**Toy quadcopter with camera: product brief**

**Who and why**
- For children and beginners who want a first drone that films its own flight.
- A ready-to-fly, four-rotor toy with a fixed camera. Video goes to a memory card; there is no live picture.

**Market**
- 200,000 a year. A cheap product: cost decides between otherwise equal answers.

**Size and mass**
- Ready to fly, within 350 × 350 × 80 mm.
- Flying mass at most 130 g.
- Camera at least 12 mm clear of the floor when landed.

**Performance**
- 15 g of spare lift.
- About 7 minutes (0.12 h) of flight per charge.
- 3.7 V rechargeable supply, charged by USB outside the craft; 18.4 W at full throttle.
- Works with a 2.4 GHz handset out to 50 m.
- Video at 640 × 480, 30 frames a second, on a standard microSD card (15 × 11 × 1 mm).

**Use**
- Indoors, and outdoors in calm, dry weather. It will land in grass and dust.
- When it drifts square into a flat wall, no blade may touch first.
- A blocked rotor must not burn out its motor.
- The pilot must be able to tell front from rear in the air.
- Battery and card change without tools.
- Propellers and other parts that break in a crash change with one small screwdriver.

**Maker**
- A toy firm with moulding, printing, painting and assembly lines and its own toolroom. Its regular suppliers cover circuit boards, motors, batteries, stampings, die castings, turned and wire parts, springs, rubber and packaging.

**Design reasoning**

## What 130 g and seven minutes ask of the rotors

I set a mass budget of 105 g. Adding up the groups gives more: hull and lenses 47, motors 15, cell 15, rotors 12, boards and screws 10, guards 13, camera 4, holders 3, skids 3, in all 122 g. I size the drive for 122 g.

Each rotor then lifts 0.122 × 9.81 / 4 = 0.30 N in hover. Ideal hover power is T^1.5 / √(2ρA), so it falls as the disc grows. A 132 mm propeller needs 0.90 W, or 3.6 W for four.

The rotors stand 114.5 mm from the middle, on a 162 mm square. That leaves 30 mm between neighbouring discs and room for guards inside 350 mm.

## Choices weighed

| Question | Taken | Rejected | What decides |
|---|---|---|---|
| Rotor drive | 132 mm propeller, geared | 55 mm propeller on the motor shaft | Ideal hover power 3.6 W against 8.7 W |
| Body | Two shells with hollow arms | Frame, canopy, four tubes, four pods | Two mouldings against ten pieces |
| Motor position | Upright in a tower beside the rotor | Hanging below the gear | A hanging can ends under 20 mm from the floor, in the grass |
| Gear centres | Motor and shaft in one holder | Motor in one shell, shaft in the other | The shells locate with 0.2 mm of play; backlash is only 0.1 mm |
| Rotor bearings | Sintered bronze bushes | Ball bearings | About 0.6 N of side load does not justify eight ball bearings |

## From a fast little motor to a slow rotor

I estimate 4,850 rpm and 3.0 mN m per rotor in hover. The motor is an 8 × 16 mm brushed coreless type, 55,000 rpm at 3.7 V. Its constant is 3.7 V / 5,760 rad/s = 0.64 mN m/A, so at its rated 1.5 A it gives 0.96 mN m. It cannot turn this propeller directly.

One spur stage, 11 to 69 teeth at module 0.3, gives 6.27 to 1 on 12 mm centres.

| Per rotor | Torque |
|---|---|
| Hover | 3.0 mN m |
| Full throttle, half-empty to full cell | 3.9 to 4.7 mN m |
| Available at the motor's rated current | 5.1 mN m |
| Available at the 2 A limit | 6.9 mN m |

The last two rows allow for about 10% lost in the gears and 0.1 A of the motor's own no-load current. At 6.9 mN m the tooth force is 6.9 / 10.35 mm = 0.67 N. On the gear's 1.8 mm face, with a form factor of 0.25, that is 0.67 / (1.8 × 0.3 × 0.25) = 5 MPa at the tooth's root; acetal yields at about 60 MPa. Wear and heat are to be tested at the pinion's 30,000 rpm in hover and up to 38,000 rpm at full throttle.

At rated torque the lower bush takes about 0.6 N. On its 2 × 2.4 mm area that is 0.13 MPa, at 0.6 m/s.

The motor's length is fixed by the blades. They pass about 61 mm above the floor and the tower ends at 59.2 mm. A 20 mm can standing on the same seat would reach 60.5 mm before any tower wall is added.

The rotor shaft is 2 mm steel. The gear's hub below the bushes and the propeller's hub above them keep it in, with 0.3 mm of end play. A flat near the top clocks the propeller and stops it where the cross-screw holes meet.

## Keeping walls away from the blades

Each guard is a 3 mm polypropylene rail on three spokes. The rail runs 51° to each side of the arm. It must pass 45°, because that is where a wall square to the craft touches. There it stands 8.5 mm outboard of the blade circle.

A push on the rail bends the spokes up toward the blades. With spokes only 2 to 2.5 mm deep, about 2 to 3 N brings one to the blades, and the free ends of a 2 mm rail bend for good from about 2 N. A child's hand easily pushes that hard. So the spokes are 3.7 mm deep at the root and 3 mm where they turn up, which makes them about 2.8 times as stiff. They leave about 8 mm under the blades instead of 9, so contact takes 2.8 × 8 / 9 = 2.5 times the push, about 5 to 7 N. The 3 mm rail's ends hold to about 2 × (3 / 2)³ = 7 N. This costs about 4.6 g for the four guards. I allow 5 g, because more would take too much of the climb.

The guard's root is a half ring, so the guard lifts and slides out from under a fitted propeller.

## Belly: cell, door, camera and skids

The 42 × 25 × 7.5 mm, 550 mAh cell lies low in the middle. Its door slides 6 mm to the tail and drops off once a button frees its latch. The camera hangs under the door and comes off with it.

The camera reaches down to 15 mm above the floor. Two skids hold it there, standing on four points about 94 × 65 mm apart.

## Current, boards and leads

18.4 W at 3.7 V is 5.0 A. With all four motors at their limit the total is 4 × 2 + 0.4 = 8.4 A. The cell gives 0.55 × 20 = 11 A and the battery connector carries 9 A.

The controller reads each motor's current and holds it to 2 A. It stops all four motors when one stays there for 0.2 s.

Motor plugs have 2 mm pitch and lamp plugs 1.25 mm, so they cannot be swapped. Leads run inside the arms, gripped by a fork on each cross rib and a clip on each motor holder. None crosses a moving joint. A 35 mm loop lets the door hang aside with the camera plugged in.

Orange lenses in front and green behind are to show the heading.

## Materials and processes at 200,000 a year

Moulds pay for themselves on every plastic piece at this volume.

| Pieces | Material | Process | What it asks of the shape |
|---|---|---|---|
| Shells, door, camera case and lid | ABS | Injection moulding | Thin even walls, drafted ribs, vents along the pull |
| Lenses | Polycarbonate | Injection moulding | Parting at the rim |
| Motor holders, pinions | PA6 | Injection moulding | Motor seat and upper bush seat in one mould half |
| Main gears | Acetal | Injection moulding | All teeth in one mould half |
| Propellers, guards, skids | Polypropylene | Injection moulding | Partings that follow the curves |
| Rotor shafts | Stainless steel 304 | Cut from ground stock, knurled, drilled, flat ground | Cross hole and flat in one jig |
| Flight, lamp and camera boards | FR4 | Etched and placed | Flat outlines |

I buy the motors, bushes, cell, connectors, switch, aerial, camera module, card socket, card and 43 tapping screws. The screws cut their own threads, so there are no inserts.

## Building it, and getting back in

1. Lay the lenses and lamp boards in the lower shell and snap in the camera socket.
2. Press bushes and motor into each holder and screw the drives into the pods.
3. Screw down the flight board, plug in the leads and press them into their clips.
4. Close the upper shell with twelve screws from below.
5. At each corner, pass shaft and gear up through the open pod, press on the propeller and drive its cross screw.
6. Fit guards, skids and cell, then the door with its camera.

To change a propeller, the user takes out one screw and holds the gear from below, because only the propeller keeps the shaft up.

## Check against the brief

| Target | Verdict |
|---|---|
| 350 × 350 × 80 mm | Met: 311 × 311 × 68.8 mm over the guards |
| Mass 130 g | To be weighed: budget 105 g, group estimates 122 g |
| Camera 12 mm clear | Met: 15 mm |
| 15 g spare lift | To be tested: thrust about 158 g on a half-empty cell, 1.3 times the flying mass, against 137 g loaded |
| 7 minutes | To be tested: 0.55 Ah / 0.12 h allows 4.6 A on average; hover takes about 3.4 A |
| 3.7 V, USB charging outside | Supply met: the cell unplugs and comes out; the USB charger is a separate item, not designed here and still to be chosen |
| 18.4 W | To be tested at 3.7 V; missed on a full cell, at about 4.2 V × 5.9 A = 25 W. The controller must limit the throttle there, unless the buyer, still to be asked, wants 18.4 W at 3.7 V only |
| 50 m at 2.4 GHz | To be tested, with a 30 mm quarter-wave aerial |
| 640 × 480, microSD | Met by the module and socket chosen; recording at 30 frames a second, for which the module is rated, to be tested |
| Wall before blade | Met at first contact, with 8.5 mm to spare; how far the rail gives in a push is to be tested |
| Blocked rotor | To be tested: depends on firmware |
| Front told from rear | To be tested: orange and green lights differ, but may need brighter lamps to show in daylight at 50 m |
| Cell and card without tools | Met: latch button; card stands 4 mm proud |
| Spares with one screwdriver | Met: one screw per propeller or guard, two per skid |
| Grass and dust | To be tested: pods and vents are open |
| Low cost | Not costed: pieces, moulds and assembly must be priced before release |

These weak spots remain open:
- **Guards:** a push of about 5 to 7 N still brings a spoke to the blades, and the rail's free ends bend for good from about 7 N. A child's hand can push that hard beside a turning rotor, so the guards need another shape before release, whose spokes and rail ends keep off the blades under a hand's push, and then a test of it. Thicker spokes are no answer, because the climb allows hardly any more plastic.
- **Climb:** loaded, on a half-empty cell, thrust is only about 158 / 137 = 1.15 times the weight. If the measured thrust is lower, the hull must lose weight.
- **Motor plugs:** they are rated at 2 A, exactly the current limit. The limit must come down by the controller's tolerance, or the plugs need a higher rating.
- **Stopping:** the rotors have no brake and coast down. The time must be measured; if a hand can reach turning blades in it, the flight board needs a braking switch for each motor.

design.py (build123d, millimetres) builds the pieces and their assembly, and ends with product, the parts list, where each made piece names the folder of its shop programs. Its other words: bodies: what moves as one, the first standing still; joins: how the copies of a body hold; joints: a tree, each at 0 in the pose drawn; holds_by: the pair that keeps a setting, or hand, or load; flexible: thin and springy; stops: copies that meet at the end of a range; couples: gears, screws, belts and cables; cables: drawn only; order: each copy with the way it comes from, and how far; show: about six seconds of the product at work; yearly: how many are made in a year; spec: the ratings, loads, sizes and flows of such a product; drives: what moves each axis; tools: tool points with their payload; balances: it walks, flies, swims or balances. Part 1 of 2:

FILE: design.py
"""Toy camera quadcopter: two moulded shells, four geared rotors with guards, two skids and a belly camera."""
import functools
import math

from build123d import *


# The nose is at -y. Along an arm, s runs outward from the middle and t across; heights count from the floor.
ARM = 114.5  # middle to rotor axis
ARM_ANGLES = (45, 135, 225, 315)  # rear left, rear right, front right, front left, as the pilot sees them
HANDS = (1, -1, 1, -1)  # 1 turns anticlockwise from above
BLADE_ANGLES = (309, 242, 131, 245)
SEAM, BELLY, WALL = 42, 26.5, 0.9
DRAFT = 0.7  # bosses, ribs and walls
UP = (Align.CENTER, Align.CENTER, Align.MIN)
DOWN = (Align.CENTER, Align.CENTER, Align.MAX)

# Hull's rim, from the waist to the rotor axis: s, t, s where its section meets the arm's middle, how far the shape sweeps back
# to the neighbouring arm, and the fullness above and below the seam (2 is an ellipse)
HULL = [(26, 26, 0, 1, 2, 2), (32.6, 20.7, 12, 1, 2.1, 2.1), (40, 17.2, 25, 1, 2.3, 2.3), (47.5, 15.2, 38, 1, 2.6, 2.6), (55, 14, 50, 1, 2.9, 2.9),
        (63, 13.1, 61, 0.9, 3.1, 3.1), (71, 12.2, 70.5, 0.7, 3.1, 3.1), (79, 11.3, 79, 0.4, 3.1, 3.2), (86.5, 10.5, 86.5, 0.2, 3.1, 3.4),
        (93, 10, 93, 0, 3.2, 3.8), (98.5, 10.4, 98.5, 0, 3.5, 4), (103.5, 12.4, 103.5, 0, 4, 4.4), (108.5, 14.8, 108.5, 0, 4.4, 4.9),
        (ARM, 15.8, ARM, 0, 4.4, 5)]
# Its heights, by the distance from the middle: crown and keel. The flat belly cuts the keel off.
HEIGHTS = [(-15, 64.5, 22.5), (0, 64.8, 22.5), (15, 64.5, 22.5), (27, 62.8, 22.5), (39, 59.4, 23), (50, 56.8, 26.4), (60, 54.8, 29.7), (70, 53.1, 32.2),
           (79, 51.8, 34.2), (87, 50.7, 35.7), (94, 49.6, 36.7), (101, 49.3, 36.5), (106, 49.3, 35.4), (111, 49.3, 34.7), (118, 49.3, 34.7),
           (128, 49.3, 34.7), (140, 49.3, 34.7)]
UPPER_LEAN, LOWER_LEAN = 4, 14  # degrees of the ellipse that are left off at the seam
VENT_W = 1.1
UPPER_VENTS = [((74.8, 10.2), (74.8, 8.7)), ((71.6, 10.5), (71.6, 8.6)), ((68.4, 10.9), (68.4, 8.5)), ((65.2, 11.2), (65.2, 8.5))]  # ends, s and t
LOWER_VENTS = [((69.9, 9.3), (70.3, 9)), ((64.9, 10.3), (67, 8.7)), ((60.5, 11), (64.2, 8)), ((56.5, 11.7), (61.2, 7.4))]
SKIRT_Z, SKIRT_TOP, SKIRT_R, SKIRT_NOSE_R = 35.6, 38.2, 13, 3.8  # rim round the open bottom of a pod
TOWER_S, TOWER_D, TOWER_FOOT, TOWER_TOP = 102.1, 10.2, 47.4, 59.2
TOWER_OVAL = 0.8  # it is this much longer than wide, so that the leads lie beside the can
WINDOW_W, SLOT_W, SLOT_TIP_W, SLOT_TOP = 5.4, 2.3, 1.5, 56.6
DUCT_S, DUCT_W, DUCT_TOP = 85, 4.4, 55.5  # the hollow gusset that takes the motor's leads
COLUMN_HOLE_D, LEAD_IN = 5.1, 0.4

# Tapping screws and their bosses
SCREW_D, SCREW_L, LIGHT_SCREW_L, CAMERA_SCREW_L, HUB_SCREW_D, HUB_SCREW_L = 1.4, 4, 6, 10, 1.2, 4.5
PILOT_D, CLEAR_D, HEAD_ROOM_D, BOSS_D, WELL_D = 1.1, 1.8, 3, 3.2, 4.8
PEG_D, PEG_HOLE_D, PEG_BOSS_D = 2.2, 2.4, 4.4
PILOT_DEPTH = 3.8
ARM_SCREWS = [(78.5, 7.8), (96.5, -6.2)]  # s, t on the rear left arm; the others mirror it
BAY_SCREWS = [(8, -20, 55), (10, 30, 50)]  # x, y and the height at which the bosses meet, with their mirror images
RIB_S, RIB_NOTCH, EAR_H, EAR_GAP = 52, 32.5, 1.3, 0.2  # cross ribs whose ears locate the upper shell
EAR_S, EAR_T, WAIST_EAR = 88, 7, 33
FORK_W, FORK_TOP, WIRE_PINCH, LIGHT_LEAD_Z, MOTOR_LEAD_Z = 4.6, 45.4, 0.1, 41.7, 43.1  # a fork on each cross rib grips the arm's leads

# Battery bay and door
BAY_W, BAY_FRONT, BAY_CEILING, BAY_END = 26.3, -25, 38.7, 46
BRIDGE_Y, BRIDGE_W, BRIDGE_Z = -3, 6, 29.5
DOOR_WALL, DOOR_GAP, DOOR_TRAVEL = 1.1, 0.2, 6
DOOR_FRONT_GAP = 0.6  # room for the gate's vestige on the door's front edge; the tabs stop the door
TAB_YS, TAB_L, TAB_OUT, TAB_Z = (-19, 21), 5, 1.4, BELLY + WALL + 0.1
# The latch: a square tooth on a tongue of the door, in a notch of the bay's edge. 2 N on its button lift it out; shut, it bears over 30 N
TONGUE_X, TONGUE_Y, TONGUE_L, TONGUE_SLOT = 8.3, 2, 15, 1
TOOTH_L, TOOTH_CATCH, TOOTH_RAMP, TOOTH_H, BUTTON_L, BUTTON_W, BUTTON_H = 3, 0.8, 1.6, 1.8, 4, 1.4, 1.4
DOOR_RIB_YS, DOOR_RIB_W, DOOR_RIB_T = (-21, -13, 3, 12.5), 13, 1.05
CELL_W, CELL_L, CELL_T, CELL_BOARD_L, CELL_Y = 25, 42, 7.5, 4, BAY_FRONT + 0.5  # size 752540 with its protection board
CELL_Z, CELL_END, CELL_PLAY = BRIDGE_Z + WALL, CELL_Y + CELL_L, 0.4
STOP_W, STOP_TOP, STOP_RIB_X = 24, 35, 3.5  # the wall behind the cell, from rail to rail, and the two ribs that back it and carry the cell's plug
CELL_PLUG_Y, CELL_PLUG_L, CELL_PLUG_W, CELL_PLUG_T, CELL_PLUG_NOSE, CELL_PLUG_PITCH = 29.2, 6.5, 6, 3.2, 4.5, 2  # BT2.0; the length is each half's
LEAD_WINDOW_W = CELL_PLUG_W + 1  # the flight board comes with its battery lead, whose socket goes down through the bay's ceiling

# Drive: one spur stage
MODULE, PINION_TEETH, GEAR_TEETH, SHIFT, BACKLASH = 0.3, 11, 69, 0.3, 0.1
CENTRES = MODULE * (PINION_TEETH + GEAR_TEETH) / 2
RATIO = GEAR_TEETH / PINION_TEETH
# The tower's height leaves room for a 16 mm motor, 16.5 over its end cap; at 8 mm across it is as strong as a 7 x 20
MOTOR_D, MOTOR_L, MOTOR_SHAFT_D, MOTOR_SHAFT_L, MOTOR_NOSE_D, MOTOR_Z = 8, 16.5, 1, 4.5, 3, 40.5
PINION_Z, PINION_W, PINION_BORE = 36.1, 3.6, 0.9
FLUTES, FLUTE_D, FLUTE_R = 3, 0.5, 0.35  # the ribs between these flutes grip the motor's shaft, and are crushed into them
GEAR_W, GEAR_RIM_D, GEAR_HUB_D, GEAR_HUB_H, GEAR_BORE = 1.8, 17.6, 4.2, 3.2, 1.92
GEAR_HOLES, GEAR_HOLE_D, GEAR_HOLE_R = 6, 3.4, 5.6
SHAFT_D, SHAFT_L, SHAFT_CHAMFER, CROSS_HOLE_D = 2, 30, 0.2, 1.3
SHAFT_FLAT, SHAFT_FLAT_Z = 0.6, 62.5  # the flat clocks the propeller and its shoulder stops it, so that the cross holes meet
BUSH_BORE, BUSH_D, BUSH_L, BUSH_FLANGE_D, BUSH_FLANGE_H, BUSH_PRESS = 2.04, 3, 2, 4, 0.4, 0.08  # sold with its running play for a 2 mm shaft
COLUMN_D, COLUMN_FOOT, COLUMN_TOP, COLUMN_BORE = 4.5, 39.9, 56.1, 2.3
END_PLAY = 0.3
GEAR_Z = COLUMN_FOOT - BUSH_FLANGE_H - END_PLAY / 2 - GEAR_HUB_H
SLEEVE_D, SLEEVE_TOP, SLEEVE_PRESS, PINION_HOLE_D = 9.6, 47.6, 0.16, 4.6  # as moulded; the seat still grips once the nylon is damp and warm
SLEEVE_SLIT_W, SLEEVE_SLIT_Z, CHEEK_L, MOTOR_STOP_D, MOTOR_STOP_GAP = 1, 42.9, 1.2, 1.6, 0.4
LUG_R, LUG_W, HOLDER_T, HOLDER_PILOT_DEPTH, LOCATOR_D, LOCATOR_H = 12.6, 3.4, 1, 3.5, 1.2, 1.6

# Propeller. Sections of the blade: radius, then y and height of the trailing and leading edges, camber, thickness
PROP_R, HUB_D, HUB_TOP, HUB_BORE, HUB_SCREW_Z, HUB_SCREW_ANGLE, HUB_FLAT = 66, 4.8, 67.2, 1.96, 59.5, 72, 2.15
HUB_Z = COLUMN_TOP + BUSH_FLANGE_H + END_PLAY / 2
BLADE = [(0, -11, 64.4, 11, 64.4, 1.5, 1.5),
         (5, -11.3, 62.2, 9.5, 66.4, 1.7, 1.3),
         (11, -11.5, 60.4, 8, 66.8, 1.8, 1.1),
         (22, -11, 61.3, 7.8, 66.8, 1.6, 1),
         (38, -9.8, 62.4, 7.5, 66.7, 1.2, 0.9),
         (54, -8.4, 63.3, 7.2, 66.6, 0.9, 0.85),
         (70, -7.2, 63.9, 6.9, 66.5, 0.6, 0.8)]
BLADE_EDGE = 0.7
BLADE_PLAN = [(3.5, -4.5), (12, -10.3), (PROP_R, -6), (PROP_R, 6), (11, 7), (3.5, 4.5)]
BLADE_TIP_R = 3.5

# Guard: a springy spare part. It fends off a push of about 5 to 7 N; in a harder knock the blades strike it, and the controller cuts the motors
GUARD_Z, GUARD_T, GUARD_ROOT_R, GUARD_ROOT_W, GUARD_WEB_R, GUARD_POST_H, GUARD_PEG_L = 49.4, 3.8, 9, 4.4, 13.4, 4.2, 2.8
RAIL_R, RAIL_OFFSET, RAIL_Z, RAIL_D, RAIL_SPAN = 67.8, 7.4, 67.3, 3, 51  # the rail's centre lies outboard of the rotor's axis
SPOKE_ANGLE, SPOKE_BEND, SPOKE_LEAN, SPOKE_HOOK = 36.5, 13, 8, 2
SPOKE_ROOT, GUARD_SEAT_T = (4.2, 3.7), 1.1  # width and thickness
# A spoke from its bend to the rail, into which it flares: part of the way, width, thickness
SPOKE = [(0, 3.7, 3), (0.3, 3.3, 2.7), (0.6, 2.8, 2.3), (0.8, 2.5, 2), (0.9, 2.7, 1.9), (0.95, 3.3, 1.8), (1, 4.6, 1.7)]
SPOKE_SECTIONS = 40

# Skid: the middle of the channel's rim, from a pad to the middle of the runner
SKID = [(27, 27, 23.1), (29.3, 29.3, 23.1), (31.5, 31.5, 23.1), (33, 33, 19), (34.3, 35.2, 13), (35.3, 38, 7.2), (38.5, 39.4, 2.4),
        (43.6, 38.4, 0), (47.8, 33, 0), (48.5, 25, 0), (47.8, 16, 0.8), (45.6, 7.8, 2.2), (44.8, 0, 2.6)]
SKID_W, SKID_H, SKID_WALL, SKID_PAD_W, SKID_PAD_H, SKID_PAD_S = 5.8, 3.2, 1.5, 5.5, 3.3, (34.2, 47.6)
SKID_SCREW_S, SKID_PEG_S, SKID_PEG_L, SKID_BOSS_H = 37.3, 42.5, 3, 4
SKID_WEBS, SKID_WEB_T = [(0, 3), (25, 0.6)], 1  # y and lower edge of the webs across the runner

# Arm lights. Sections of the lens: depth, length, width
LENS_S, LENS_Z, LENS_TILT, LENS_TOP, LENS_WALL = 79.6, 35.1, 11, 38.9, 1
LENS_OUTSIDE = [(0, 29.6, 10), (1.3, 28.4, 9.4), (2.3, 23, 7.2), (2.8, 12, 3)]
LENS_INSIDE = [(0, 27.4, 7.9), (0.7, 26, 7.3), (1.4, 20, 5.2), (1.8, 10, 2.2)]
LIGHT_SCREW_S, LIGHT_PEG_S, LIGHT_PEG_D, LIGHT_PAD_S, LIGHT_PAD_T = 62, 95.5, 1.2, 67.5, 1.1
LIGHT_BOARD_W, BOARD_T, KEEPER_S, KEEPER_TS, KEEPER_FOOT = 5, 0.8, 92, (1.6, 3.4), 49.3
LIGHT_BOARD_ENDS = (2.2, 1.7)  # beyond the screw and the peg

# Flight board and its sockets
BOARD_W, BOARD_Z, BOARD_BACK, BOARD_TAIL_W, BOARD_TAIL_Y = 34, 45.3, 26, 14, 35
BOARD_HOLES, TAIL_HOLE_Y = (10.5, 14), 28.9
BOARD_TOP = BOARD_Z + BOARD_T
MOTOR_SOCKET, LIGHT_SOCKET, LINK_SOCKET = (14.4, 8.5), (4.6, 14.4), (-14.4, 0)
PIGTAIL_X, PIGTAIL_YS = 9.5, (23.2, 20.6)  # plus and minus of the battery lead
PIGTAIL_HOLE_D, PIN_HOLE_D, LEG_HOLE_D = 1.1, 0.9, 1.5
VOLTS, MOTOR_LIMIT = 3.7, 2  # the controller holds each motor to so many amperes
AERIAL_AT, AERIAL_D, AERIAL_RISE, AERIAL_L, AERIAL_ANGLE = (15, -15), 0.7, 2.5, 28, -62
SMALL_SERIES = dict(pitch=1.25, ends=3, deep=3.2, high=4.2, proud=1.5, pin=0.3, hole=0.5)  # 1.25 mm wire-to-board series: lights and camera
POWER_SERIES = dict(pitch=2, ends=3.9, deep=4.5, high=6, proud=2, pin=0.5, hole=0.8)  # PH 2.0 series: motors
SOCKET_WALL, SOCKET_FLOOR, PLUG_GRIP, PLUG_FLANGE, PLUG_LIP, PIN_L = 0.5, 1, 0.04, 0.7, 0.8, 2
SWITCH_Y = 33
SLIDE_SWITCH_L = 8.6  # body length along the travel
SLIDE_SWITCH_W = 4.4  # body width
SLIDE_SWITCH_H = 4.5  # body height, along the lever
SLIDE_SWITCH_TURN = 90  # 0: lever up from the board, 90: lever level with the board
SLIDE_SWITCH_MID = 2.2  # height of the body's middle above the board
SLIDE_SWITCH_LEVER = 4  # how far the lever stands out
SLIDE_SWITCH_LEVER_X = 2  # lever size along the travel
SLIDE_SWITCH_LEVER_Y = 1.5  # lever size across
SLIDE_SWITCH_TRAVEL = 2  # travel from one position to the next
SLIDE_SWITCH_WAYS = 2  # positions
SLIDE_SWITCH_PINS = [[-2, 0], [0, 0], [2, 0]]  # pins' places on the board, x and y
SLIDE_SWITCH_PEGS = [-4.1, 4.1]  # x of the frame's solder legs, if it has them
SLIDE_SWITCH_PIN = 0.6  # pin width
PORT_AT, PORT_MOUTH, PORT_L, PORT_EAR, PORT_PLAY = (-20, 13), 24.6, 7, 0.5, 0.1  # the camera's socket stands out of the belly beside the bay
PORT_Z = BELLY + WALL
HOOK_W, HOOK_SLOT, HOOK_CATCH, HOOK_Z, HOOK_H = 2.4, 1, 0.3, PORT_MOUTH + PORT_L + 0.2, 1.2  # two hooks hold it against the plug
WIRE_D, MOTOR_WIRE_D, POWER_WIRE_D = 0.6, 0.8, 1.2

# Camera
CAMERA_W, CAMERA_FRONT, CAMERA_BACK, CAMERA_BOTTOM, CAMERA_ROUND, CAMERA_SEAM = 14.6, -19, 26, 15, 20, 24.4
EYE_Z, NOSE_D, NOSE_L, EYE_D = 18.9, 7.2, 2.5, 4
PINHOLE_X, PINHOLE_Z, PINHOLE_L, PINHOLE_W, PINHOLE_SLANT = 5, 22.4, 1.7, 1, 55
CAMERA_WALL, LID_T, SENSOR_W, SENSOR_L, SENSOR_GRIP = 1, 1.15, 5, 3, 0.04
LID_EAR_YS, LID_EAR_L, LID_PLAY, LID_PEG_YS, LID_PEG_D = (-14, 20), 3, 0.1, (-16, 22), 1.6
CAMERA_SCREW_YS, CAMERA_BOARD_Z, CAMERA_BOARD_W, CAMERA_BOARD_YS = (-8.2, 9), 21, 11.8, (-13, 24.6)
CAMERA_LEAD_Y, CAMERA_PAD_X, FLEX_Y, FLEX_T = 9, -4.4, -11.9, 0.2
CARD_W, CARD_L, CARD_T, CARD_Y, CARD_Z = 11, 15, 0.7, 15, 20.4  # microSD card, face down under the board and 4 proud of the case
CARD_SOCKET_W, CARD_SOCKET_L, CARD_SOCKET_H, CARD_SLOT_PLAY = 11.9, 11.4, 1.6, 0.2
CARD_PIN_X, CARD_PITCH = 3.2, 1.1  # microSD contacts: the first lies on the side of the card's notch, and the others follow toward -x


# ---------------------------------------------------------------- shared shapes

def on_arm(s, t, z=0, angle=45):
    return Vector(s, t, z).rotate(Axis.Z, angle)


def mirrored(x, y):
    """A place and its mirror images, in the order of the arms."""
    return [(x, y), (-x, y), (-x, -y), (x, -y)]


def arms():
    return PolarLocations(0, 4, ARM_ANGLES[0])


def faired(rows, steps):
    """Rows along the smooth curve that the given ones steer; the first and the last only set its end slopes."""
    out = []
    for k in range((len(rows) - 3) * steps + 1):
        i = min(k // steps, len(rows) - 4)
        u = k / steps - i
        weights = ((1 - u) ** 3, 3 * u ** 3 - 6 * u * u + 4, 3 * (u + u * u - u ** 3) + 1, u ** 3)
        out.append([sum(w * v for w, v in zip(weights, column)) / 6 for column in zip(*rows[i:i + 4])])
    return out


def with_neighbours(rows):
    return zip([rows[0], *rows], rows, [*rows[1:], rows[-1]])


def boss(d, foot, tip):
    """A drafted boss or core pin, d across at its tip, between two heights."""
    root = d / 2 + abs(tip - foot) * math.tan(math.radians(DRAFT))
    return Solid.make_cone(root, d / 2, abs(tip - foot), Plane((0, 0, foot), z_dir=(0, 0, tip - foot)))


def rod(d, z0, z1):
    return Solid.make_cylinder(d / 2, abs(z1 - z0), Plane.XY.offset(min(z0, z1)))


def funnel(d, mouth, way, deep=LEAD_IN):
    """The lead-in of a bore that starts at the height mouth and runs up (1) or down (-1); it reaches a little past both."""
    return Solid.make_cone(d / 2 + deep + 0.1, d / 2 - 0.1, deep + 0.2, Plane((0, 0, mouth - way * 0.1), z_dir=(0, 0, way)))


def block(x0, x1, y0, y1, z0, z1):
    return Solid.make_box(abs(x1 - x0), abs(y1 - y0), abs(z1 - z0), Plane((min(x0, x1), min(y0, y1), min(z0, z1))))


def drafted_block(x0, x1, y0, y1, foot, tip, draft=DRAFT):
    """A block with these sizes at its tip, which widens to its foot."""
    more = abs(tip - foot) * math.tan(math.radians(draft))
    return Solid.make_loft([Wire.make_polygon([(x0 - m, y0 - m, z), (x1 + m, y0 - m, z), (x1 + m, y1 + m, z), (x0 - m, y1 + m, z)])
                            for m, z in ((more, foot), (0, tip))], ruled=True)


# ---------------------------------------------------------------- shells

def look_up(rows, miss):
    """The row, between two of the given ones, at which miss(row) rises through zero."""
    a, b = next((pair for pair in zip(rows, rows[1:]) if miss(pair[1]) >= 0), rows[-2:])
    part = miss(a) / (miss(a) - miss(b))
    return [u + (v - u) * part for u, v in zip(a, b)]


PROFILE = [(*row, *((after[k] - before[k]) / (after[0] - before[0]) for k in (1, 2))) for before, row, after in with_neighbours(faired(HEIGHTS, 12))]


def hull_rim(inset):
    """HULL, faired and moved inward; it meets the next arm and the pod without a kink."""
    second, last = HULL[1], HULL[-2]
    rows, out = faired([(second[1], second[0], -second[2], *second[3:]), *HULL, (2 * ARM - last[0], last[1], 2 * ARM - last[2], *last[3:])], 12), []
    for before, row, after in with_neighbours(rows):
        along = Vector(1, -1) if row is rows[0] else Vector(1, 0) if row is rows[-1] else Vector(after[0] - before[0], after[1] - before[1])
        rim = Vector(row[0], row[1]) - Vector(-along.Y, along.X).normalized() * inset
        out.append((rim.X, rim.Y, row[2], row[3], row[4] - inset / 10, row[5] - inset / 10))
    return out


def hull_section(side, inset, rim, row):
    """A curve from one row of the rim over the flank to the arm's middle."""
    lean, column = (math.radians(UPPER_LEAN), 1) if side > 0 else (math.radians(LOWER_LEAN), 2)

    def point(part):
        out = math.cos(lean + (math.pi / 2 - lean) * part) / math.cos(lean)
        s, t = row[2] + (row[0] - row[2]) * out, row[1] * out
        edge = look_up(rim, lambda r: r[0] ** 2 - s * s - r[3] * (r[1] ** 2 - t * t))
        heights = look_up(PROFILE, lambda r: r[0] - math.hypot(s, t))
        depth = heights[column] - SEAM - side * inset * math.hypot(1, heights[column + 2])
        rise = math.sqrt(1 - math.cos(lean) ** 2 * abs(s * t / (edge[0] * edge[1])) ** edge[column + 3])
        return Vector(s, t, SEAM + depth * (rise - math.sin(lean)) / (1 - math.sin(lean)))

    parts, step = [k / 10 for k in range(11)], 1e-3
    ways = [(point(step) - point(0)) / step, (point(1) - point(1 - step)) / step]
    return Wire([Edge.make_spline([point(part) for part in parts], ways, parameters=parts, scale=False)])


@functools.cache
def skin(side, inset=0):
    """The hull above (1) or below (-1) the seam, as a solid; with an inset, the room that much inside it."""
    rim = hull_rim(inset)
    ribs = [hull_section(side, inset, rim, row) for row in rim[::6]]
    flank = Shell.make_loft(ribs).face()
    pod = Face.revolve(ribs[-1].edge(), -180, Axis((ARM, 0, 0), (0, 0, 1)))
    faces = [face.rotate(Axis.Z, angle) for angle in ARM_ANGLES for face in (flank, flank.mirror(Plane.XZ), pod)]
    outline = Wire([edge for face in faces for edge in face.edges() if abs((edge @ 0.5).Z - SEAM) < 1e-4])
    hull = Solid(Shell([*faces, Face(outline)]))
    return hull if side > 0 else hull.split(Plane.XY.offset(BELLY + inset)).solid()


TALL_WELLS = [(k * x, y, z) for x, y, z in BAY_SCREWS for k in (1, -1)]
SHELL_SCREWS = [(*p, SEAM) for s, t in ARM_SCREWS for p in mirrored(on_arm(s, t).X, on_arm(s, t).Y)] + TALL_WELLS
BOARD_SCREWS = [*mirrored(*BOARD_HOLES), (0, TAIL_HOLE_Y)]
POD_ROOF = HEIGHTS[-1][1] - WALL
GUARD_SCREW, GUARD_PEGS = (GUARD_ROOT_R, 0), [(0, GUARD_ROOT_R), (0, -GUARD_ROOT_R)]


def vents(slots, z0, z1):
    """The vent slots of all four arms, cut along the mould's pull."""
    with BuildPart() as cutter:
        with BuildSketch(Plane.XY.offset(z0)):
            for angle in ARM_ANGLES:
                for (s0, t0), (s1, t1) in slots:
                    for side in (1, -1):
                        SlotCenterPoint(on_arm((s0 + s1) / 2, side * (t0 + t1) / 2, 0, angle), on_arm(s0, side * t0, 0, angle), VENT_W)
        extrude(amount=z1 - z0)
    return cutter.part


def oval(foot_d, top_d, foot, top):
    """The tower's outline about its own middle, this wide at two heights."""
    with BuildPart() as body:
        for d, z in ((foot_d, foot), (top_d, top)):
            with BuildSketch(Plane.XY.offset(z)):
                SlotCenterToCenter(TOWER_OVAL, d)
        loft(ruled=True)
    return body.part


@functools.cache
def tower(inset=0):
    """Motor tower and its gusset on the arm along +x; with an inset, their room."""
    foot, back = TOWER_FOOT - inset, (TOWER_D + TOWER_OVAL) / 2 - 0.2
    with BuildPart() as body:
        with BuildSketch(Plane.XY.offset(foot)):
            with Locations(((DUCT_S + inset / 2 + TOWER_S) / 2, 0)):
                SlotOverall(TOWER_S - DUCT_S - inset / 2, DUCT_W - 2 * inset)
        with BuildSketch(Plane.XY.offset(DUCT_TOP - inset)):
            with Locations((TOWER_S - back / 2 + inset / 4, 0)):
                SlotOverall(back - inset / 2, DUCT_W - 0.6 - 2 * inset)
        loft(ruled=True)
        with Locations((TOWER_S, 0)):
            add(oval(TOWER_D + 0.3 - 2 * inset, TOWER_D - 2 * inset, foot - 0.2, TOWER_TOP - inset))
        fillet(body.edges().group_by(Axis.Z)[-1], 0.5 - inset / 3)
    return body.part


@functools.cache
def tower_windows():
    """The window and the two slots of a tower: the core reaches up through them."""
    foot, top = TOWER_FOOT - 1, TOWER_TOP - WALL - 0.2
    with BuildPart() as cutter:
        with BuildSketch(Plane.XZ):
            with BuildLine():
                Polyline((SLOT_TIP_W / 2, SLOT_TOP - SLOT_TIP_W / 2), (SLOT_W / 2, foot), (-SLOT_W / 2, foot), (-SLOT_TIP_W / 2, SLOT_TOP - SLOT_TIP_W / 2))
                ThreePointArc((-SLOT_TIP_W / 2, SLOT_TOP - SLOT_TIP_W / 2), (0, SLOT_TOP), (SLOT_TIP_W / 2, SLOT_TOP - SLOT_TIP_W / 2))
            make_face()
        extrude(amount=TOWER_D, both=True)
        add(drafted_block(2, TOWER_D, -WINDOW_W / 2, WINDOW_W / 2, foot, top))
        add(oval(TOWER_D + 1.4, TOWER_D + 0.2, foot - 0.2, TOWER_TOP), mode=Mode.INTERSECT)
    return Pos(TOWER_S, 0) * cutter.part


@functools.cache
def make_upper_shell():
    with BuildPart() as bosses:
        with Locations(*SHELL_SCREWS):
            add(boss(BOSS_D, 3 * PILOT_DEPTH, 0))
            add(boss(PILOT_D - 0.25, 0, 3 * PILOT_DEPTH), mode=Mode.SUBTRACT)  # cored to the wall
        add(skin(1, WALL / 2), mode=Mode.INTERSECT)
    with BuildPart() as shell:
        add(skin(1))
        with arms():
            add(tower())
        add(skin(1, WALL), mode=Mode.SUBTRACT)
        with arms():
            add(tower(WALL), mode=Mode.SUBTRACT)
            add(tower_windows(), mode=Mode.SUBTRACT)
            with Locations((TOWER_S, 0)):  # lead-in for the motor
                add(oval(TOWER_D - 2 * WALL + 6 * LEAD_IN, TOWER_D - 2 * WALL, POD_ROOF - LEAD_IN, POD_ROOF + LEAD_IN), mode=Mode.SUBTRACT)
        add(bosses.part)
        with arms():
            with Locations((ARM - CENTRES + MOTOR_STOP_D / 2, 0)):  # keeps the motor in its sleeve
                add(boss(MOTOR_STOP_D, TOWER_TOP - WALL / 2, MOTOR_Z + MOTOR_L + MOTOR_STOP_GAP))
            for side in (1, -1):  # keep the outer end of the light board and its lens down
                add(drafted_block(KEEPER_S - WALL / 2, KEEPER_S + WALL / 2, *sorted(side * t for t in KEEPER_TS), KEEPER_FOOT, LENS_TOP + BOARD_T + EAR_GAP))
        add(vents(UPPER_VENTS, SEAM, TOWER_TOP), mode=Mode.SUBTRACT)
        with PolarLocations(ARM, 4, ARM_ANGLES[0]):
            add(rod(COLUMN_HOLE_D, SEAM, GUARD_Z + 1), mode=Mode.SUBTRACT)
            add(funnel(COLUMN_HOLE_D, POD_ROOF, 1), mode=Mode.SUBTRACT)
            with Locations(*GUARD_PEGS):  # seats of the guard
                add(rod(PEG_BOSS_D, GUARD_Z - GUARD_PEG_L, GUARD_Z))
                add(rod(PEG_HOLE_D, SEAM, GUARD_Z), mode=Mode.SUBTRACT)
            with Locations(GUARD_SCREW):
                add(rod(BOSS_D, GUARD_Z - PILOT_DEPTH, GUARD_Z))
                add(drafted_block(0, GUARD_WEB_R - GUARD_ROOT_R - 0.6, -0.6, 0.6, GUARD_Z - PILOT_DEPTH + 0.6, GUARD_Z))  # heel under the web
                add(rod(PILOT_D, SEAM, GUARD_Z), mode=Mode.SUBTRACT)
        add(switch_notch(), mode=Mode.SUBTRACT)
    return shell.part


def switch_notch():
    half = (SLIDE_SWITCH_LEVER_X + SLIDE_SWITCH_TRAVEL + 1) / 2
    return block(-half, half, SWITCH_Y, BAY_END, SEAM - 0.1, BOARD_Z - (SLIDE_SWITCH_W - SLIDE_SWITCH_LEVER_Y - 1) / 2)


def bay(more=0):
    """The room of the battery bay, open to the tail; with more, that much larger all round."""
    half = BAY_W / 2 - 0.15 + more
    return drafted_block(-half, half, BAY_FRONT + 0.15 - more, BAY_END, BELLY - 1, BAY_CEILING + more)


def bay_windows():
    """Gaps in the bay's walls for the door's tabs and tooth, and windows in its ceiling over the bridge and for the battery lead."""
    floor, top, half = BELLY + WALL, SEAM - 0.5, BAY_W / 2
    runs = [(k, y - TAB_L / 2, TAB_L) for y in TAB_YS for k in (1, -1)] + [(1, TONGUE_Y, TOOTH_L)]
    gaps = [drafted_block(*sorted((k * (half - 0.5), k * (half + 3))), y - DOOR_GAP, y + length + DOOR_TRAVEL + DOOR_GAP, top, floor) for k, y, length in runs]
    over_bridge = drafted_block(-half - 0.05, half + 0.05, BRIDGE_Y - BRIDGE_W / 2 - 0.1, BRIDGE_Y + BRIDGE_W / 2 + 0.1, top, CELL_Z)
    for_lead = block(PIGTAIL_X + 1.5 - LEAD_WINDOW_W, PIGTAIL_X + 1.5, min(PIGTAIL_YS) - 1.8, max(PIGTAIL_YS) + 1.5, BAY_CEILING - 0.5, top)
    return [*gaps, over_bridge, for_lead]


def lead_slot():
    """The slot of an arm's fork: a mouth, a step for the motor's pair of leads, and a narrower one for the light's."""
    light, motor = WIRE_D - WIRE_PINCH / 2, MOTOR_WIRE_D - WIRE_PINCH / 2
    side = [(light, LIGHT_LEAD_Z - WIRE_D / 2), (light + 0.02, MOTOR_LEAD_Z - MOTOR_WIRE_D), (motor, MOTOR_LEAD_Z - MOTOR_WIRE_D / 2),
            (motor + 0.02, FORK_TOP - 1), (motor + 0.7, FORK_TOP + 0.1)]
    with BuildPart() as slot:
        with BuildSketch(Plane.YZ.offset(RIB_S)):
            Polygon(*side, *[(-t, z) for t, z in side[::-1]], align=None)
        extrude(amount=WALL, both=True)
    return slot.part


def teardrop(inset):
    """The rim of a pod's open bottom, round the gear and the pinion."""
    big, small = SKIRT_R - inset, SKIRT_NOSE_R - inset
    turn = math.degrees(math.acos((big - small) / CENTRES))
    a, b = Vector(-big, 0).rotate(Axis.Z, -turn), Vector(-CENTRES, 0) + Vector(-small, 0).rotate(Axis.Z, -turn)
    with BuildSketch() as drop:
        with BuildLine():
            ThreePointArc(a, (big, 0), (a.X, -a.Y))
            Line((a.X, -a.Y), (b.X, -b.Y))
            ThreePointArc((b.X, -b.Y), (-CENTRES - small, 0), b)
            Line(b, a)
        make_face()
    return drop.face()


PORT = Pos(*PORT_AT) * Rot(0, 0, 90)


def port_sleeve(more):
    """The plan of the camera's socket over its ears, about its own middle."""
    x, y = SMALL_SERIES["deep"] / 2 + more, SMALL_SERIES["ends"] / 2 + SMALL_SERIES["pitch"] + PORT_EAR + more
    return -x, x, -y, y


def port_room():
    """The room of the camera's socket: its ears stand on the belly, and two hooks that slots set free snap over it."""
    x0, x1, y0, y1 = port_sleeve(PORT_PLAY)
    top, barb = HOOK_Z + HOOK_H, PORT_PLAY + HOOK_CATCH
    with BuildPart() as room:
        add(drafted_block(x0, x1, y0, y1, top, PORT_Z))
        add(block(x0, x1, y0 + PORT_EAR, y1 - PORT_EAR, BELLY, PORT_Z))
        for side in (1, -1):
            add(drafted_block(x0 - 2 * WALL, x1 + 2 * WALL, *sorted((side * HOOK_W / 2, side * (HOOK_W / 2 + HOOK_SLOT))), top, PORT_Z))
        with BuildSketch(Plane.XZ):
            for x, way in ((x0, 1), (x1, -1)):
                Polygon(*[(x - way * WALL, HOOK_Z), (x + way * barb, HOOK_Z), (x + way * barb, HOOK_Z + 0.3), (x - way * 0.2, top), (x - way * WALL, top)][::way], align=None)
        extrude(amount=HOOK_W / 2 - 0.3, both=True, mode=Mode.SUBTRACT)
    return PORT * room.part


HOLDER_SCREWS = [(0, LUG_R), (0, -LUG_R)]
LENS_HOLE = (LENS_OUTSIDE[0][1] * math.cos(math.radians(LENS_TILT)) + 0.5, LENS_OUTSIDE[0][2] + 0.5)
LENS_SEAT = LENS_TOP - LENS_WALL


@functools.cache
def make_lower_shell():
    floor = BELLY + WALL
    with BuildPart() as ribs:
        with arms():
            add(drafted_block(RIB_S - WALL / 2, RIB_S + WALL / 2, -20, 20, BELLY, SEAM + EAR_H))
            for side in (1, -1):
                add(drafted_block(EAR_S - WALL / 2, EAR_S + WALL / 2, *sorted((side * EAR_T, side * 2 * EAR_T)), BELLY, SEAM + EAR_H))
            add(drafted_block(RIB_S - 2, RIB_S + 2, -5, 5, SEAM + 2, RIB_NOTCH, 28), mode=Mode.SUBTRACT)
            add(drafted_block(RIB_S - WALL / 2, RIB_S + WALL / 2, -FORK_W / 2, FORK_W / 2, BELLY, FORK_TOP))
            add(lead_slot(), mode=Mode.SUBTRACT)
        with PolarLocations(0, 3, 180, 270):
            add(drafted_block(WAIST_EAR, BAY_END, -WALL / 2, WALL / 2, BELLY, SEAM + EAR_H))
    with BuildPart() as ears:
        add(ribs.part)
        add(skin(1, WALL + EAR_GAP), mode=Mode.INTERSECT)
    with BuildPart() as inside:
        add(ribs.part)
        add(bay(WALL))
        add(drafted_block(-BAY_W / 2 - 1.1, BAY_W / 2 + 1.1, BRIDGE_Y - BRIDGE_W / 2 - 1, BRIDGE_Y + BRIDGE_W / 2 + 1, BELLY, BAY_CEILING + WALL))
        for x, y, z in SHELL_SCREWS:
            with Locations((x, y)):
                add(boss(WELL_D, BELLY, z))
        with arms():
            with Locations((LIGHT_SCREW_S, 0)):
                add(boss(BOSS_D, BELLY, LENS_SEAT))
            with Locations((LIGHT_PEG_S + 0.6, 0)):
                add(boss(2, BELLY, LENS_SEAT))
            with Locations((SKID_SCREW_S, 0)):
                add(boss(BOSS_D, BELLY, BELLY + SKID_BOSS_H))
            with Locations((SKID_PEG_S, 0)):
                add(boss(PEG_BOSS_D, BELLY, BELLY + SKID_BOSS_H))
            with Locations((ARM, 0)), Locations(*HOLDER_SCREWS, (LUG_R, 0)):
                add(boss(BOSS_D, SKIRT_TOP - 0.6, SEAM))
        add(PORT * drafted_block(*port_sleeve(WALL + PORT_PLAY), BELLY, HOOK_Z + HOOK_H))
        add(skin(-1, WALL / 2), mode=Mode.INTERSECT)
    with BuildPart() as shell:
        add(skin(-1))
        add(skin(-1, WALL), mode=Mode.SUBTRACT)
        with PolarLocations(ARM, 4, ARM_ANGLES[0]):
            add(Solid.extrude(Pos(0, 0, SKIRT_Z) * teardrop(0), (0, 0, SKIRT_TOP - SKIRT_Z)))
            add(Solid.extrude(Pos(0, 0, BELLY) * teardrop(1), (0, 0, SEAM - BELLY)), mode=Mode.SUBTRACT)
        add(inside.part)
        add(ears.part)
        for x, y, z in TALL_WELLS:
            with Locations((x, y)):
                add(boss(WELL_D, SEAM, z))
        add(bay(), mode=Mode.SUBTRACT)
        add(bay_windows(), mode=Mode.SUBTRACT)
        add(block(-BAY_W / 2 - 0.3, BAY_W / 2 + 0.3, BRIDGE_Y - BRIDGE_W / 2, BRIDGE_Y + BRIDGE_W / 2, BRIDGE_Z, CELL_Z))
        notch = BAY_W / 2 + TAB_OUT + DOOR_GAP
        for y in TAB_YS:  # notches that let the door's tabs in
            add(block(-notch, notch, y + DOOR_TRAVEL - TAB_L / 2 - 0.1, y + DOOR_TRAVEL + TAB_L / 2 + 0.1, BELLY - 1, floor), mode=Mode.SUBTRACT)
        for y in (TONGUE_Y + DOOR_TRAVEL, TONGUE_Y):  # the tooth comes in at the first, rides over the land and drops into the second
            add(block(0, notch, y - 0.1, y + TOOTH_L + 0.1, BELLY - 1, floor), mode=Mode.SUBTRACT)
        with Locations(*BOARD_SCREWS):
            add(boss(BOSS_D, BAY_CEILING + WALL / 2, BOARD_Z))
            add(rod(PILOT_D, BOARD_Z - PILOT_DEPTH - 0.6, BOARD_Z), mode=Mode.SUBTRACT)
        for x, y, z in SHELL_SCREWS:
            with Locations((x, y)):
                add(boss(HEAD_ROOM_D, BELLY - 1, z - WALL), mode=Mode.SUBTRACT)
                add(rod(CLEAR_D, BELLY, z), mode=Mode.SUBTRACT)
        with arms():
            with Locations((LIGHT_SCREW_S, 0)):
                add(rod(PILOT_D, LENS_SEAT - LIGHT_SCREW_L, LENS_SEAT), mode=Mode.SUBTRACT)
            with Locations((SKID_SCREW_S, 0)):
                add(rod(PILOT_D, BELLY, SEAM), mode=Mode.SUBTRACT)
            with Locations((SKID_PEG_S, 0)):
                add(rod(PEG_HOLE_D, BELLY, SEAM), mode=Mode.SUBTRACT)
            with Locations((ARM, 0)), Locations(*HOLDER_SCREWS):
                add(rod(PILOT_D, SEAM - HOLDER_PILOT_DEPTH, SEAM), mode=Mode.SUBTRACT)
            with Locations((ARM + LUG_R, 0)):
                add(rod(LOCATOR_D + 0.2, SEAM - LOCATOR_H - 1, SEAM), mode=Mode.SUBTRACT)
        with BuildSketch(Plane.XY.offset(BELLY)):
            with PolarLocations(LENS_S, 4, ARM_ANGLES[0]):
                SlotOverall(*LENS_HOLE)
        extrude(amount=SEAM - BELLY, mode=Mode.SUBTRACT)
        add(vents(LOWER_VENTS, BELLY, SEAM), mode=Mode.SUBTRACT)
        add(port_room(), mode=Mode.SUBTRACT)
    return shell.part


@functools.cache
def make_door():
    floor, half, rail_top, stop = BELLY + DOOR_WALL, BAY_W / 2 - DOOR_GAP, BRIDGE_Z - 0.15, CELL_END + CELL_PLAY
    root = TONGUE_Y + TONGUE_L
    with BuildPart() as backing:
        with Locations((STOP_RIB_X, 0), (-STOP_RIB_X, 0)):
            add(drafted_block(-DOOR_RIB_T / 2, DOOR_RIB_T / 2, stop + DOOR_RIB_T / 2, BAY_END, BELLY, STOP_TOP))
        add(skin(-1, DOOR_WALL / 2), mode=Mode.INTERSECT)
    with BuildPart() as door:
        add(skin(-1))
        add(bay(-DOOR_GAP), mode=Mode.INTERSECT)
        add(skin(-1, DOOR_WALL), mode=Mode.SUBTRACT)
        add(block(-BAY_W, BAY_W, BAY_FRONT, BAY_FRONT + DOOR_FRONT_GAP, BELLY - 1, SEAM), mode=Mode.SUBTRACT)
        for side in (1, -1):
            add(block(side * (half - DOOR_WALL - 0.05), side * (half - 0.05), BAY_FRONT + 1, TAB_YS[1] + TAB_L / 2, floor - 0.2, rail_top))
            for y in TAB_YS:
                add(block(side * (half - 0.5), side * (BAY_W / 2 + TAB_OUT), y - TAB_L / 2, y + TAB_L / 2, TAB_Z, TAB_Z + DOOR_WALL))
        for y in DOOR_RIB_YS:  # the cell lies on these and on the bridge
            add(block(-DOOR_RIB_W / 2, DOOR_RIB_W / 2, y - DOOR_RIB_T / 2, y + DOOR_RIB_T / 2, floor - 0.2, CELL_Z - 0.1))
        add(drafted_block(-STOP_W / 2, STOP_W / 2, stop, stop + DOOR_RIB_T, floor - 0.2, STOP_TOP))
        add(backing.part)
        add(block(TONGUE_X, BAY_W, TONGUE_Y - TONGUE_SLOT, root, floor, SEAM), mode=Mode.SUBTRACT)  # the rail stops at the tongue
        with BuildSketch(Plane.XY.offset(BELLY)):
            with Locations((TONGUE_X - TONGUE_SLOT, root)):
                Rectangle(BAY_W, TONGUE_L + TONGUE_SLOT, align=(Align.MIN, Align.MAX))
            with Locations((TONGUE_X, root)):
                Rectangle(BAY_W, TONGUE_L, align=(Align.MIN, Align.MAX), mode=Mode.SUBTRACT)
        extrude(amount=DOOR_WALL, mode=Mode.SUBTRACT)
        with BuildSketch(Plane.YZ.offset(half - 0.5)):  # the tooth: a ramp in front, square behind
            low = BELLY + WALL - TOOTH_CATCH
            Polygon((TONGUE_Y, TAB_Z), (TONGUE_Y + TOOTH_RAMP, low), (TONGUE_Y + TOOTH_L, low), (TONGUE_Y + TOOTH_L, low + TOOTH_H),
                    (TONGUE_Y, low + TOOTH_H), align=None)
        extrude(amount=TAB_OUT + DOOR_GAP + 0.5)
        with BuildSketch(Plane.XY.offset(BELLY)):
            with Locations((half - BUTTON_W, TONGUE_Y + BUTTON_L / 2 + 0.3)):
                SlotOverall(BUTTON_L, BUTTON_W, rotation=90)
        extrude(amount=-BUTTON_H)
        for ys, d in ((CAMERA_SCREW_YS, CLEAR_D), (LID_PEG_YS, LID_PEG_D + 2 * LID_PLAY)):
            with Locations(*[(0, y) for y in ys]):
                add(rod(d, BELLY, floor), mode=Mode.SUBTRACT)
    return door.part


# ---------------------------------------------------------------- arm lights

def lens_dome(sections, top):
    """The lens's dome with the wall above it, about the middle of the arm's opening."""
    tilted = Plane.XY.rotated((0, -LENS_TILT, 0))
    with BuildPart() as dome:
        for depth, length, width in sections:
            with BuildSketch(tilted.offset(-depth)):
                SlotOverall(length, width)
        loft()
        with BuildSketch(tilted):
            SlotOverall(*sections[0][1:])
        with BuildSketch(Plane.XY.offset(top)):
            SlotOverall(sections[0][1] * math.cos(math.radians(LENS_TILT)) + 0.2, sections[0][2] + 0.2)
        loft(ruled=True)
    return dome.part


@functools.cache
def make_lens():
    top, seat = LENS_TOP - LENS_Z, LENS_SEAT - LENS_Z
    screw, peg = LIGHT_SCREW_S - LENS_S, LIGHT_PEG_S - LENS_S
    with BuildPart() as lens:
        add(lens_dome(LENS_OUTSIDE, top))
        with BuildSketch(Plane.XY.offset(seat)):  # ears
            with Locations(((screw + peg) / 2 - 0.1, 0)):
                SlotCenterToCenter(peg - screw - 0.2, BOSS_D + 0.8)
        extrude(amount=LENS_WALL)
        add(lens_dome(LENS_INSIDE, top + 0.1), mode=Mode.SUBTRACT)
        with Locations((peg, 0)):
            add(rod(LIGHT_PEG_D, top, top + 1))
        with Locations((screw, 0)):
            add(rod(CLEAR_D, seat, top), mode=Mode.SUBTRACT)
    return lens.part


def make_light_board():
    """The screw's hole is the origin; the LEDs stand on +z and are fitted facing down."""
    span = LIGHT_PEG_S - LIGHT_SCREW_S
    with BuildPart() as board:
        with BuildSketch():
            with Locations((-LIGHT_BOARD_ENDS[0], 0)):
                RectangleRounded(span + sum(LIGHT_BOARD_ENDS), LIGHT_BOARD_W, 1, align=(Align.MIN, Align.CENTER))
            Circle(CLEAR_D / 2, mode=Mode.SUBTRACT)
            with Locations((span, 0)):
                Circle(LIGHT_PEG_D / 2 + 0.1, mode=Mode.SUBTRACT)
        extrude(amount=BOARD_T)
    return board.part


# ---------------------------------------------------------------- drive

@functools.cache
def make_motor_holder():
    """The rotor's axis is z, the underside of the lugs z = 0, and +x points out along the arm."""
    foot, top, seat, sleeve = COLUMN_FOOT - SEAM, COLUMN_TOP - SEAM, MOTOR_Z - SEAM, SLEEVE_TOP - SEAM
    reach, clip = SLEEVE_D / 2 + CHEEK_L, MOTOR_WIRE_D - WIRE_PINCH / 2
    with BuildPart() as holder:
        with BuildSketch():
            SlotCenterToCenter(2 * LUG_R, LUG_W, rotation=90)
            with Locations(((LUG_R - CENTRES) / 2, 0)):
                SlotCenterToCenter(LUG_R + CENTRES, LUG_W)
            RegularPolygon(CENTRES / 2, 4)
        extrude(amount=HOLDER_T)
        chamfer(holder.edges().group_by(Axis.Z)[-1].filter_by(GeomType.CIRCLE), 0.3)  # the lugs' ends clear the upper shell
        add(boss(COLUMN_D, 0, top))
        add(rod(COLUMN_D + 0.2, foot, 0))
        with Locations((-CENTRES, 0)):
            add(boss(SLEEVE_D, 0, sleeve))
            add(rod(SLEEVE_D, seat - WALL, 0))
            add(drafted_block(-reach, 0, -clip - WALL, clip + WALL, 0, sleeve))  # cheeks of the clip for the motor's leads
        add(drafted_block(-CENTRES, 0, -0.4, 0.4, 0, sleeve - 0.5))  # web that keeps the gear centres
        with BuildSketch(*[Plane.XZ.rotated((0, 0, angle)) for angle in (-90, 0, 90)]):  # gussets
            Polygon((0, HOLDER_T), (LUG_R - 2.2, HOLDER_T), (COLUMN_D / 2, HOLDER_T + 2.4), (0, HOLDER_T + 2.4), align=None)
        extrude(amount=0.4, both=True)
        with Locations((LUG_R, 0)):
            add(rod(LOCATOR_D, -LOCATOR_H, 0))
        with Locations((-CENTRES, 0)):
            add(rod(MOTOR_D - SLEEVE_PRESS, seat, sleeve), mode=Mode.SUBTRACT)
            add(rod(PINION_HOLE_D, seat - WALL, seat), mode=Mode.SUBTRACT)
            for angle, half in ((60, SLEEVE_SLIT_W / 2), (180, clip), (300, SLEEVE_SLIT_W / 2)):  # three spring fingers; one slit grips the leads
                add(Rot(0, 0, angle) * drafted_block(0, reach + 0.3, -half, half, sleeve, SLEEVE_SLIT_Z - SEAM), mode=Mode.SUBTRACT)
            add(funnel(MOTOR_D - SLEEVE_PRESS, sleeve, -1, 0.3), mode=Mode.SUBTRACT)
        add(boss(COLUMN_BORE, foot, top), mode=Mode.SUBTRACT)
        for end, way in ((foot, 1), (top, -1)):
            add(rod(BUSH_D - BUSH_PRESS, end, end + way * (BUSH_L + 0.2)), mode=Mode.SUBTRACT)
        with Locations(*HOLDER_SCREWS):
            add(rod(CLEAR_D, 0, HOLDER_T), mode=Mode.SUBTRACT)
    return holder.part


BUSH_CHAMFER = 0.2


def make_bush():
    """Oil-filled sintered bronze. The flange stands on z = 0, the body below it."""
    with BuildPart() as bush:
        with BuildSketch(Plane.XZ):
            Polygon((BUSH_BORE / 2, -BUSH_L), (BUSH_D / 2 - BUSH_CHAMFER, -BUSH_L), (BUSH_D / 2, BUSH_CHAMFER - BUSH_L), (BUSH_D / 2, 0),
                    (BUSH_FLANGE_D / 2, 0), (BUSH_FLANGE_D / 2, BUSH_FLANGE_H), (BUSH_BORE / 2, BUSH_FLANGE_H), align=None)
        revolve(axis=Axis.Z)
    return bush.part


def make_rotor_shaft():
    """Ground stock. Its lowest 3 mm are knurled for the gear; they are drawn smooth"""
    with BuildPart() as shaft:
        Cylinder(SHAFT_D / 2, SHAFT_L, align=UP)
        chamfer(shaft.edges().filter_by(GeomType.CIRCLE), SHAFT_CHAMFER)
        with Locations((0, 0, HUB_SCREW_Z - GEAR_Z)):
            Cylinder(CROSS_HOLE_D / 2, 2 * SHAFT_D, rotation=(0, 90, 0), mode=Mode.SUBTRACT)
        add(block(SHAFT_FLAT, SHAFT_D, -SHAFT_D, SHAFT_D, SHAFT_FLAT_Z - GEAR_Z, SHAFT_L), mode=Mode.SUBTRACT)
    return shaft.part


def toothed(teeth, shift):
    """An involute spur outline of 20 degrees, with a tooth on +x."""
    pitch, pressure = MODULE * teeth / 2, math.radians(20)
    base, root, tip = pitch * math.cos(pressure), pitch - MODULE * (1.4 - shift), pitch + MODULE * (1 + shift)
    involute = lambda angle: math.tan(angle) - angle
    half = (MODULE * (math.pi / 2 + 2 * shift * math.tan(pressure)) - BACKLASH / 2) / (2 * pitch) + involute(pressure)
    flank = [(r, math.degrees(half - involute(math.acos(min(base / r, 1))))) for r in (root, (root + tip) / 2, tip)]
    at = lambda r, angle: Vector(r, 0).rotate(Axis.Z, angle)
    edges = []
    for k in range(teeth):
        middle, step = k * 360 / teeth, 360 / teeth
        rising, falling = [at(r, middle - a) for r, a in flank], [at(r, middle + a) for r, a in flank[::-1]]
        edges += [Edge.make_three_point_arc(*rising), Edge.make_line(rising[-1], falling[0]), Edge.make_three_point_arc(*falling),
                  Edge.make_line(falling[-1], at(root, middle + step - flank[0][1]))]
    return Face(Wire(edges))

@functools.cache
def make_main_gear():
    middle = GEAR_HUB_H / 2
    with BuildPart() as gear:
        with BuildSketch(Plane.XY.offset(middle)):
            add(toothed(GEAR_TEETH, -SHIFT))
            Circle(GEAR_RIM_D / 2, mode=Mode.SUBTRACT)
        extrude(amount=GEAR_W / 2, both=True)
        with BuildSketch(Plane.XY.offset(middle)):
            Circle(GEAR_RIM_D / 2)
            with PolarLocations(GEAR_HOLE_R, GEAR_HOLES):
                Circle(GEAR_HOLE_D / 2, mode=Mode.SUBTRACT)
        extrude(amount=WALL / 2, both=True)
        Cylinder(GEAR_HUB_D / 2, GEAR_HUB_H, align=UP)
        with Locations((0, 0, GEAR_HUB_H)):
            CounterSinkHole(GEAR_BORE / 2, GEAR_BORE / 2 + 0.15, counter_sink_angle=60)
    return gear.part


@functools.cache
def make_pinion():
    with BuildPart() as pinion:
        with BuildSketch():
            add(toothed(PINION_TEETH, SHIFT))
            with PolarLocations(FLUTE_R, FLUTES):
                Circle(FLUTE_D / 2, mode=Mode.SUBTRACT)
            Circle(PINION_BORE / 2, mode=Mode.SUBTRACT)
        extrude(amount=PINION_W)
        with Locations((0, 0, PINION_W)):
            CounterSinkHole(PINION_BORE / 2, PINION_BORE / 2 + 0.2, counter_sink_angle=60)
    return pinion.part


def blade_sections():
    """Cambered sections from tip to tip, the hub's underside at z = 0: one edge, the point that bows the section, the other edge, thickness."""
    other = [(-r, -y1, z1, -y0, z0, camber, thick) for r, y0, z0, y1, z1, camber, thick in BLADE[:0:-1]]
    rows = [*other, *BLADE]
    rows = [[2 * a - b for a, b in zip(rows[0], rows[1])], *rows, [2 * a - b for a, b in zip(rows[-1], rows[-2])]]
    return [(Vector(r, y0, z0 - HUB_Z), Vector(r, (y0 + y1) / 2, (z0 + z1) / 2 + 2 * camber - HUB_Z), Vector(r, y1, z1 - HUB_Z), thick)
            for r, y0, z0, y1, z1, camber, thick in faired(rows, 2)]


HUB_SEAT = Pos(HUB_FLAT, 0) * Rot(0, 90, 0)


@functools.cache
def make_propeller_ccw():
    screw_z, sections = HUB_SCREW_Z - HUB_Z, []
    for trailing, bow, leading, thick in blade_sections():
        edge, swell = Vector(0, 0, BLADE_EDGE / 2), Vector(0, 0, thick - BLADE_EDGE / 2)
        sections.append(Wire([Edge.make_bezier(trailing + edge, bow + swell, leading + edge), Edge.make_line(leading + edge, leading - edge),
                              Edge.make_bezier(leading - edge, bow - swell, trailing - edge), Edge.make_line(trailing - edge, trailing + edge)]))
    with BuildPart() as propeller:
        with BuildSketch() as plan:
            Polygon(*BLADE_PLAN, *[(-x, -y) for x, y in BLADE_PLAN], align=None)
            fillet([v for v in plan.vertices() if abs(v.X) > PROP_R - 1], BLADE_TIP_R)
            fillet([v for v in plan.vertices() if abs(v.X) < PROP_R / 2], 1.5)
        extrude(amount=2 * (HUB_TOP - HUB_Z))
        add(Solid.make_loft(sections), mode=Mode.INTERSECT)
        add(boss(HUB_D - 0.1, HUB_TOP - HUB_Z, 0))
        add(rod(HUB_BORE, 0, HUB_TOP - HUB_Z), mode=Mode.SUBTRACT)
        add(funnel(HUB_BORE, 0, 1, 0.3), mode=Mode.SUBTRACT)
        with Locations(Rot(0, 0, HUB_SCREW_ANGLE)):  # the key that lies on the shaft's flat and shoulder
            add(block(SHAFT_FLAT + 0.02, HUB_BORE / 2 + 0.2, -HUB_BORE / 2, HUB_BORE / 2, SHAFT_FLAT_Z - HUB_Z, HUB_TOP - HUB_Z))
        with Locations(Pos(0, 0, screw_z) * Rot(0, 0, HUB_SCREW_ANGLE) * HUB_SEAT):
            Cylinder(HUB_SCREW_D + 0.1, 1, align=UP, mode=Mode.SUBTRACT)  # seat of the cross screw
            Cylinder(0.4 * HUB_SCREW_D, HUB_D, align=DOWN, mode=Mode.SUBTRACT)
    return propeller.part


@functools.cache
def make_propeller_cw():
    with BuildPart() as propeller:
        add(make_propeller_ccw())
        mirror(about=Plane.XZ, mode=Mode.REPLACE)
    return propeller.part


# ---------------------------------------------------------------- guard and skid

def spoke_path(reach):
    """A spoke's middle line in its own upright plane: level, a bend, leaning out, then hooked over to the rail."""
    low, high, lean = GUARD_T / 2, RAIL_Z - GUARD_Z, math.radians(SPOKE_LEAN)
    with BuildLine() as path:
        knee = (reach - SPOKE_HOOK, high - SPOKE_HOOK * 0.8)
        FilletPolyline((0, low), (knee[0] - (knee[1] - low) * math.tan(lean), low), knee, (reach, high), radius=(SPOKE_BEND, 2.5))
    return path.wire()


@functools.cache
def make_guard():
    """The rotor's axis is z, the underside of the root z = 0, and +x points out along the arm."""
    with BuildPart() as guard:
        with BuildSketch():
            with Locations((GUARD_WEB_R - GUARD_ROOT_R - 1, 0)):
                Circle(GUARD_ROOT_R + 1)
            Circle(GUARD_ROOT_R, mode=Mode.SUBTRACT)
            with BuildLine():
                arc = CenterArc((0, 0), GUARD_ROOT_R, -90, 180)
            SlotArc(arc, GUARD_ROOT_W)
        extrude(amount=GUARD_T)
        with Locations(*GUARD_PEGS):
            add(rod(GUARD_ROOT_W - 1.6, 0, GUARD_POST_H))
            add(rod(PEG_D, -GUARD_PEG_L, 0))
        chamfer(guard.edges().group_by(Axis.Z)[0], 0.3)
        for root, angle in zip((*GUARD_PEGS, (GUARD_ROOT_R + 1, 0)), (SPOKE_ANGLE, -SPOKE_ANGLE, 0)):
            run = Vector(RAIL_OFFSET, 0) + Vector(RAIL_R, 0).rotate(Axis.Z, angle) - Vector(root)
            plane = Plane(Vector(root), x_dir=run, z_dir=run.cross(Vector(0, 0, 1)))
            bend = plane * Wire(spoke_path(run.length).edges().sort_by(Axis.X)[1:])
            for place, size in ((Vector(*root, GUARD_T / 2), SPOKE_ROOT), (bend @ 0, SPOKE[0][1:])):
                with BuildSketch(Plane(place, x_dir=-plane.z_dir, z_dir=run)):
                    SlotOverall(*size)
            loft(ruled=True)
            for step in range(SPOKE_SECTIONS + 1):
                part, wide, thick = look_up(SPOKE, lambda row: row[0] - step / SPOKE_SECTIONS)
                ahead, across = bend % part, Vector(0, 1).rotate(Axis.Z, angle) * part ** 8 - plane.z_dir * (1 - part ** 8)
                with BuildSketch(Plane(bend @ part, x_dir=across, z_dir=ahead - across * ahead.dot(across) / across.dot(across))):
                    SlotOverall(wide, thick)
            loft()
        with BuildSketch(Plane((RAIL_OFFSET, 0, 0), x_dir=Vector(1, 0).rotate(Axis.Z, -RAIL_SPAN), z_dir=Vector(0, -1).rotate(Axis.Z, -RAIL_SPAN))):
            with Locations((RAIL_R, RAIL_Z - GUARD_Z)):
                Circle(RAIL_D / 2)
        revolve(axis=Axis((RAIL_OFFSET, 0, 0), (0, 0, 1)), revolution_arc=2 * RAIL_SPAN)
        with Locations((*GUARD_SCREW, GUARD_T)):
            CounterBoreHole(CLEAR_D / 2, HEAD_ROOM_D / 2, GUARD_T - GUARD_SEAT_T)
    return guard.part


def skid_sections():
    """Along half the channel: the middle of its rim, the way across, and the way up to its crown."""
    x, y, z = SKID[-2]
    path, out = [Vector(*row) for row in faired([*SKID, (x, -y, z)], 3)], []
    for before, middle, after in with_neighbours(path):
        run = Vector(1, 1) if middle is path[0] else Vector(0, -1) if middle is path[-1] else after - before
        across = Vector(-run.Y, run.X).normalized()
        out.append((middle, across, run.normalized().cross(across)))
    return out


def skid_arch(middle, across, up, inset, past=0):
    """The channel's outside, or with an inset its inside, which may run on past the rim."""
    half, top, foot = across * (SKID_W / 2 - inset), middle + up * (16 * (SKID_H - inset) + past / 2) / 15, middle - up * past
    return Edge.make_bezier(foot - half, top - half * 0.86, top - half * 0.6, top + half * 0.6, top + half * 0.86, foot + half)


def skid_channel(inset):
    """Half the skid as a solid bar; with an inset, the room in it."""
    arches = [skid_arch(*section, inset, inset / 2) for section in skid_sections()]
    return Solid.make_loft([Wire([arch, Edge.make_line(arch @ 1, arch @ 0)]) for arch in arches])


def skid_pad(inset, z0, z1):
    """The pad by which a skid's end lies against the belly; with an inset, the pocket for the screw's head."""
    start, end = SKID_PAD_S[0] + inset, SKID_PAD_S[1] - 4 * inset
    with BuildPart() as pad:
        with BuildSketch(Plane.XY.offset(z0)):
            with PolarLocations((start + end) / 2, 1, ARM_ANGLES[0]):
                SlotOverall(end - start, SKID_PAD_W - 2 * inset)
        extrude(amount=z1 - z0, taper=1.5)
    return pad.part
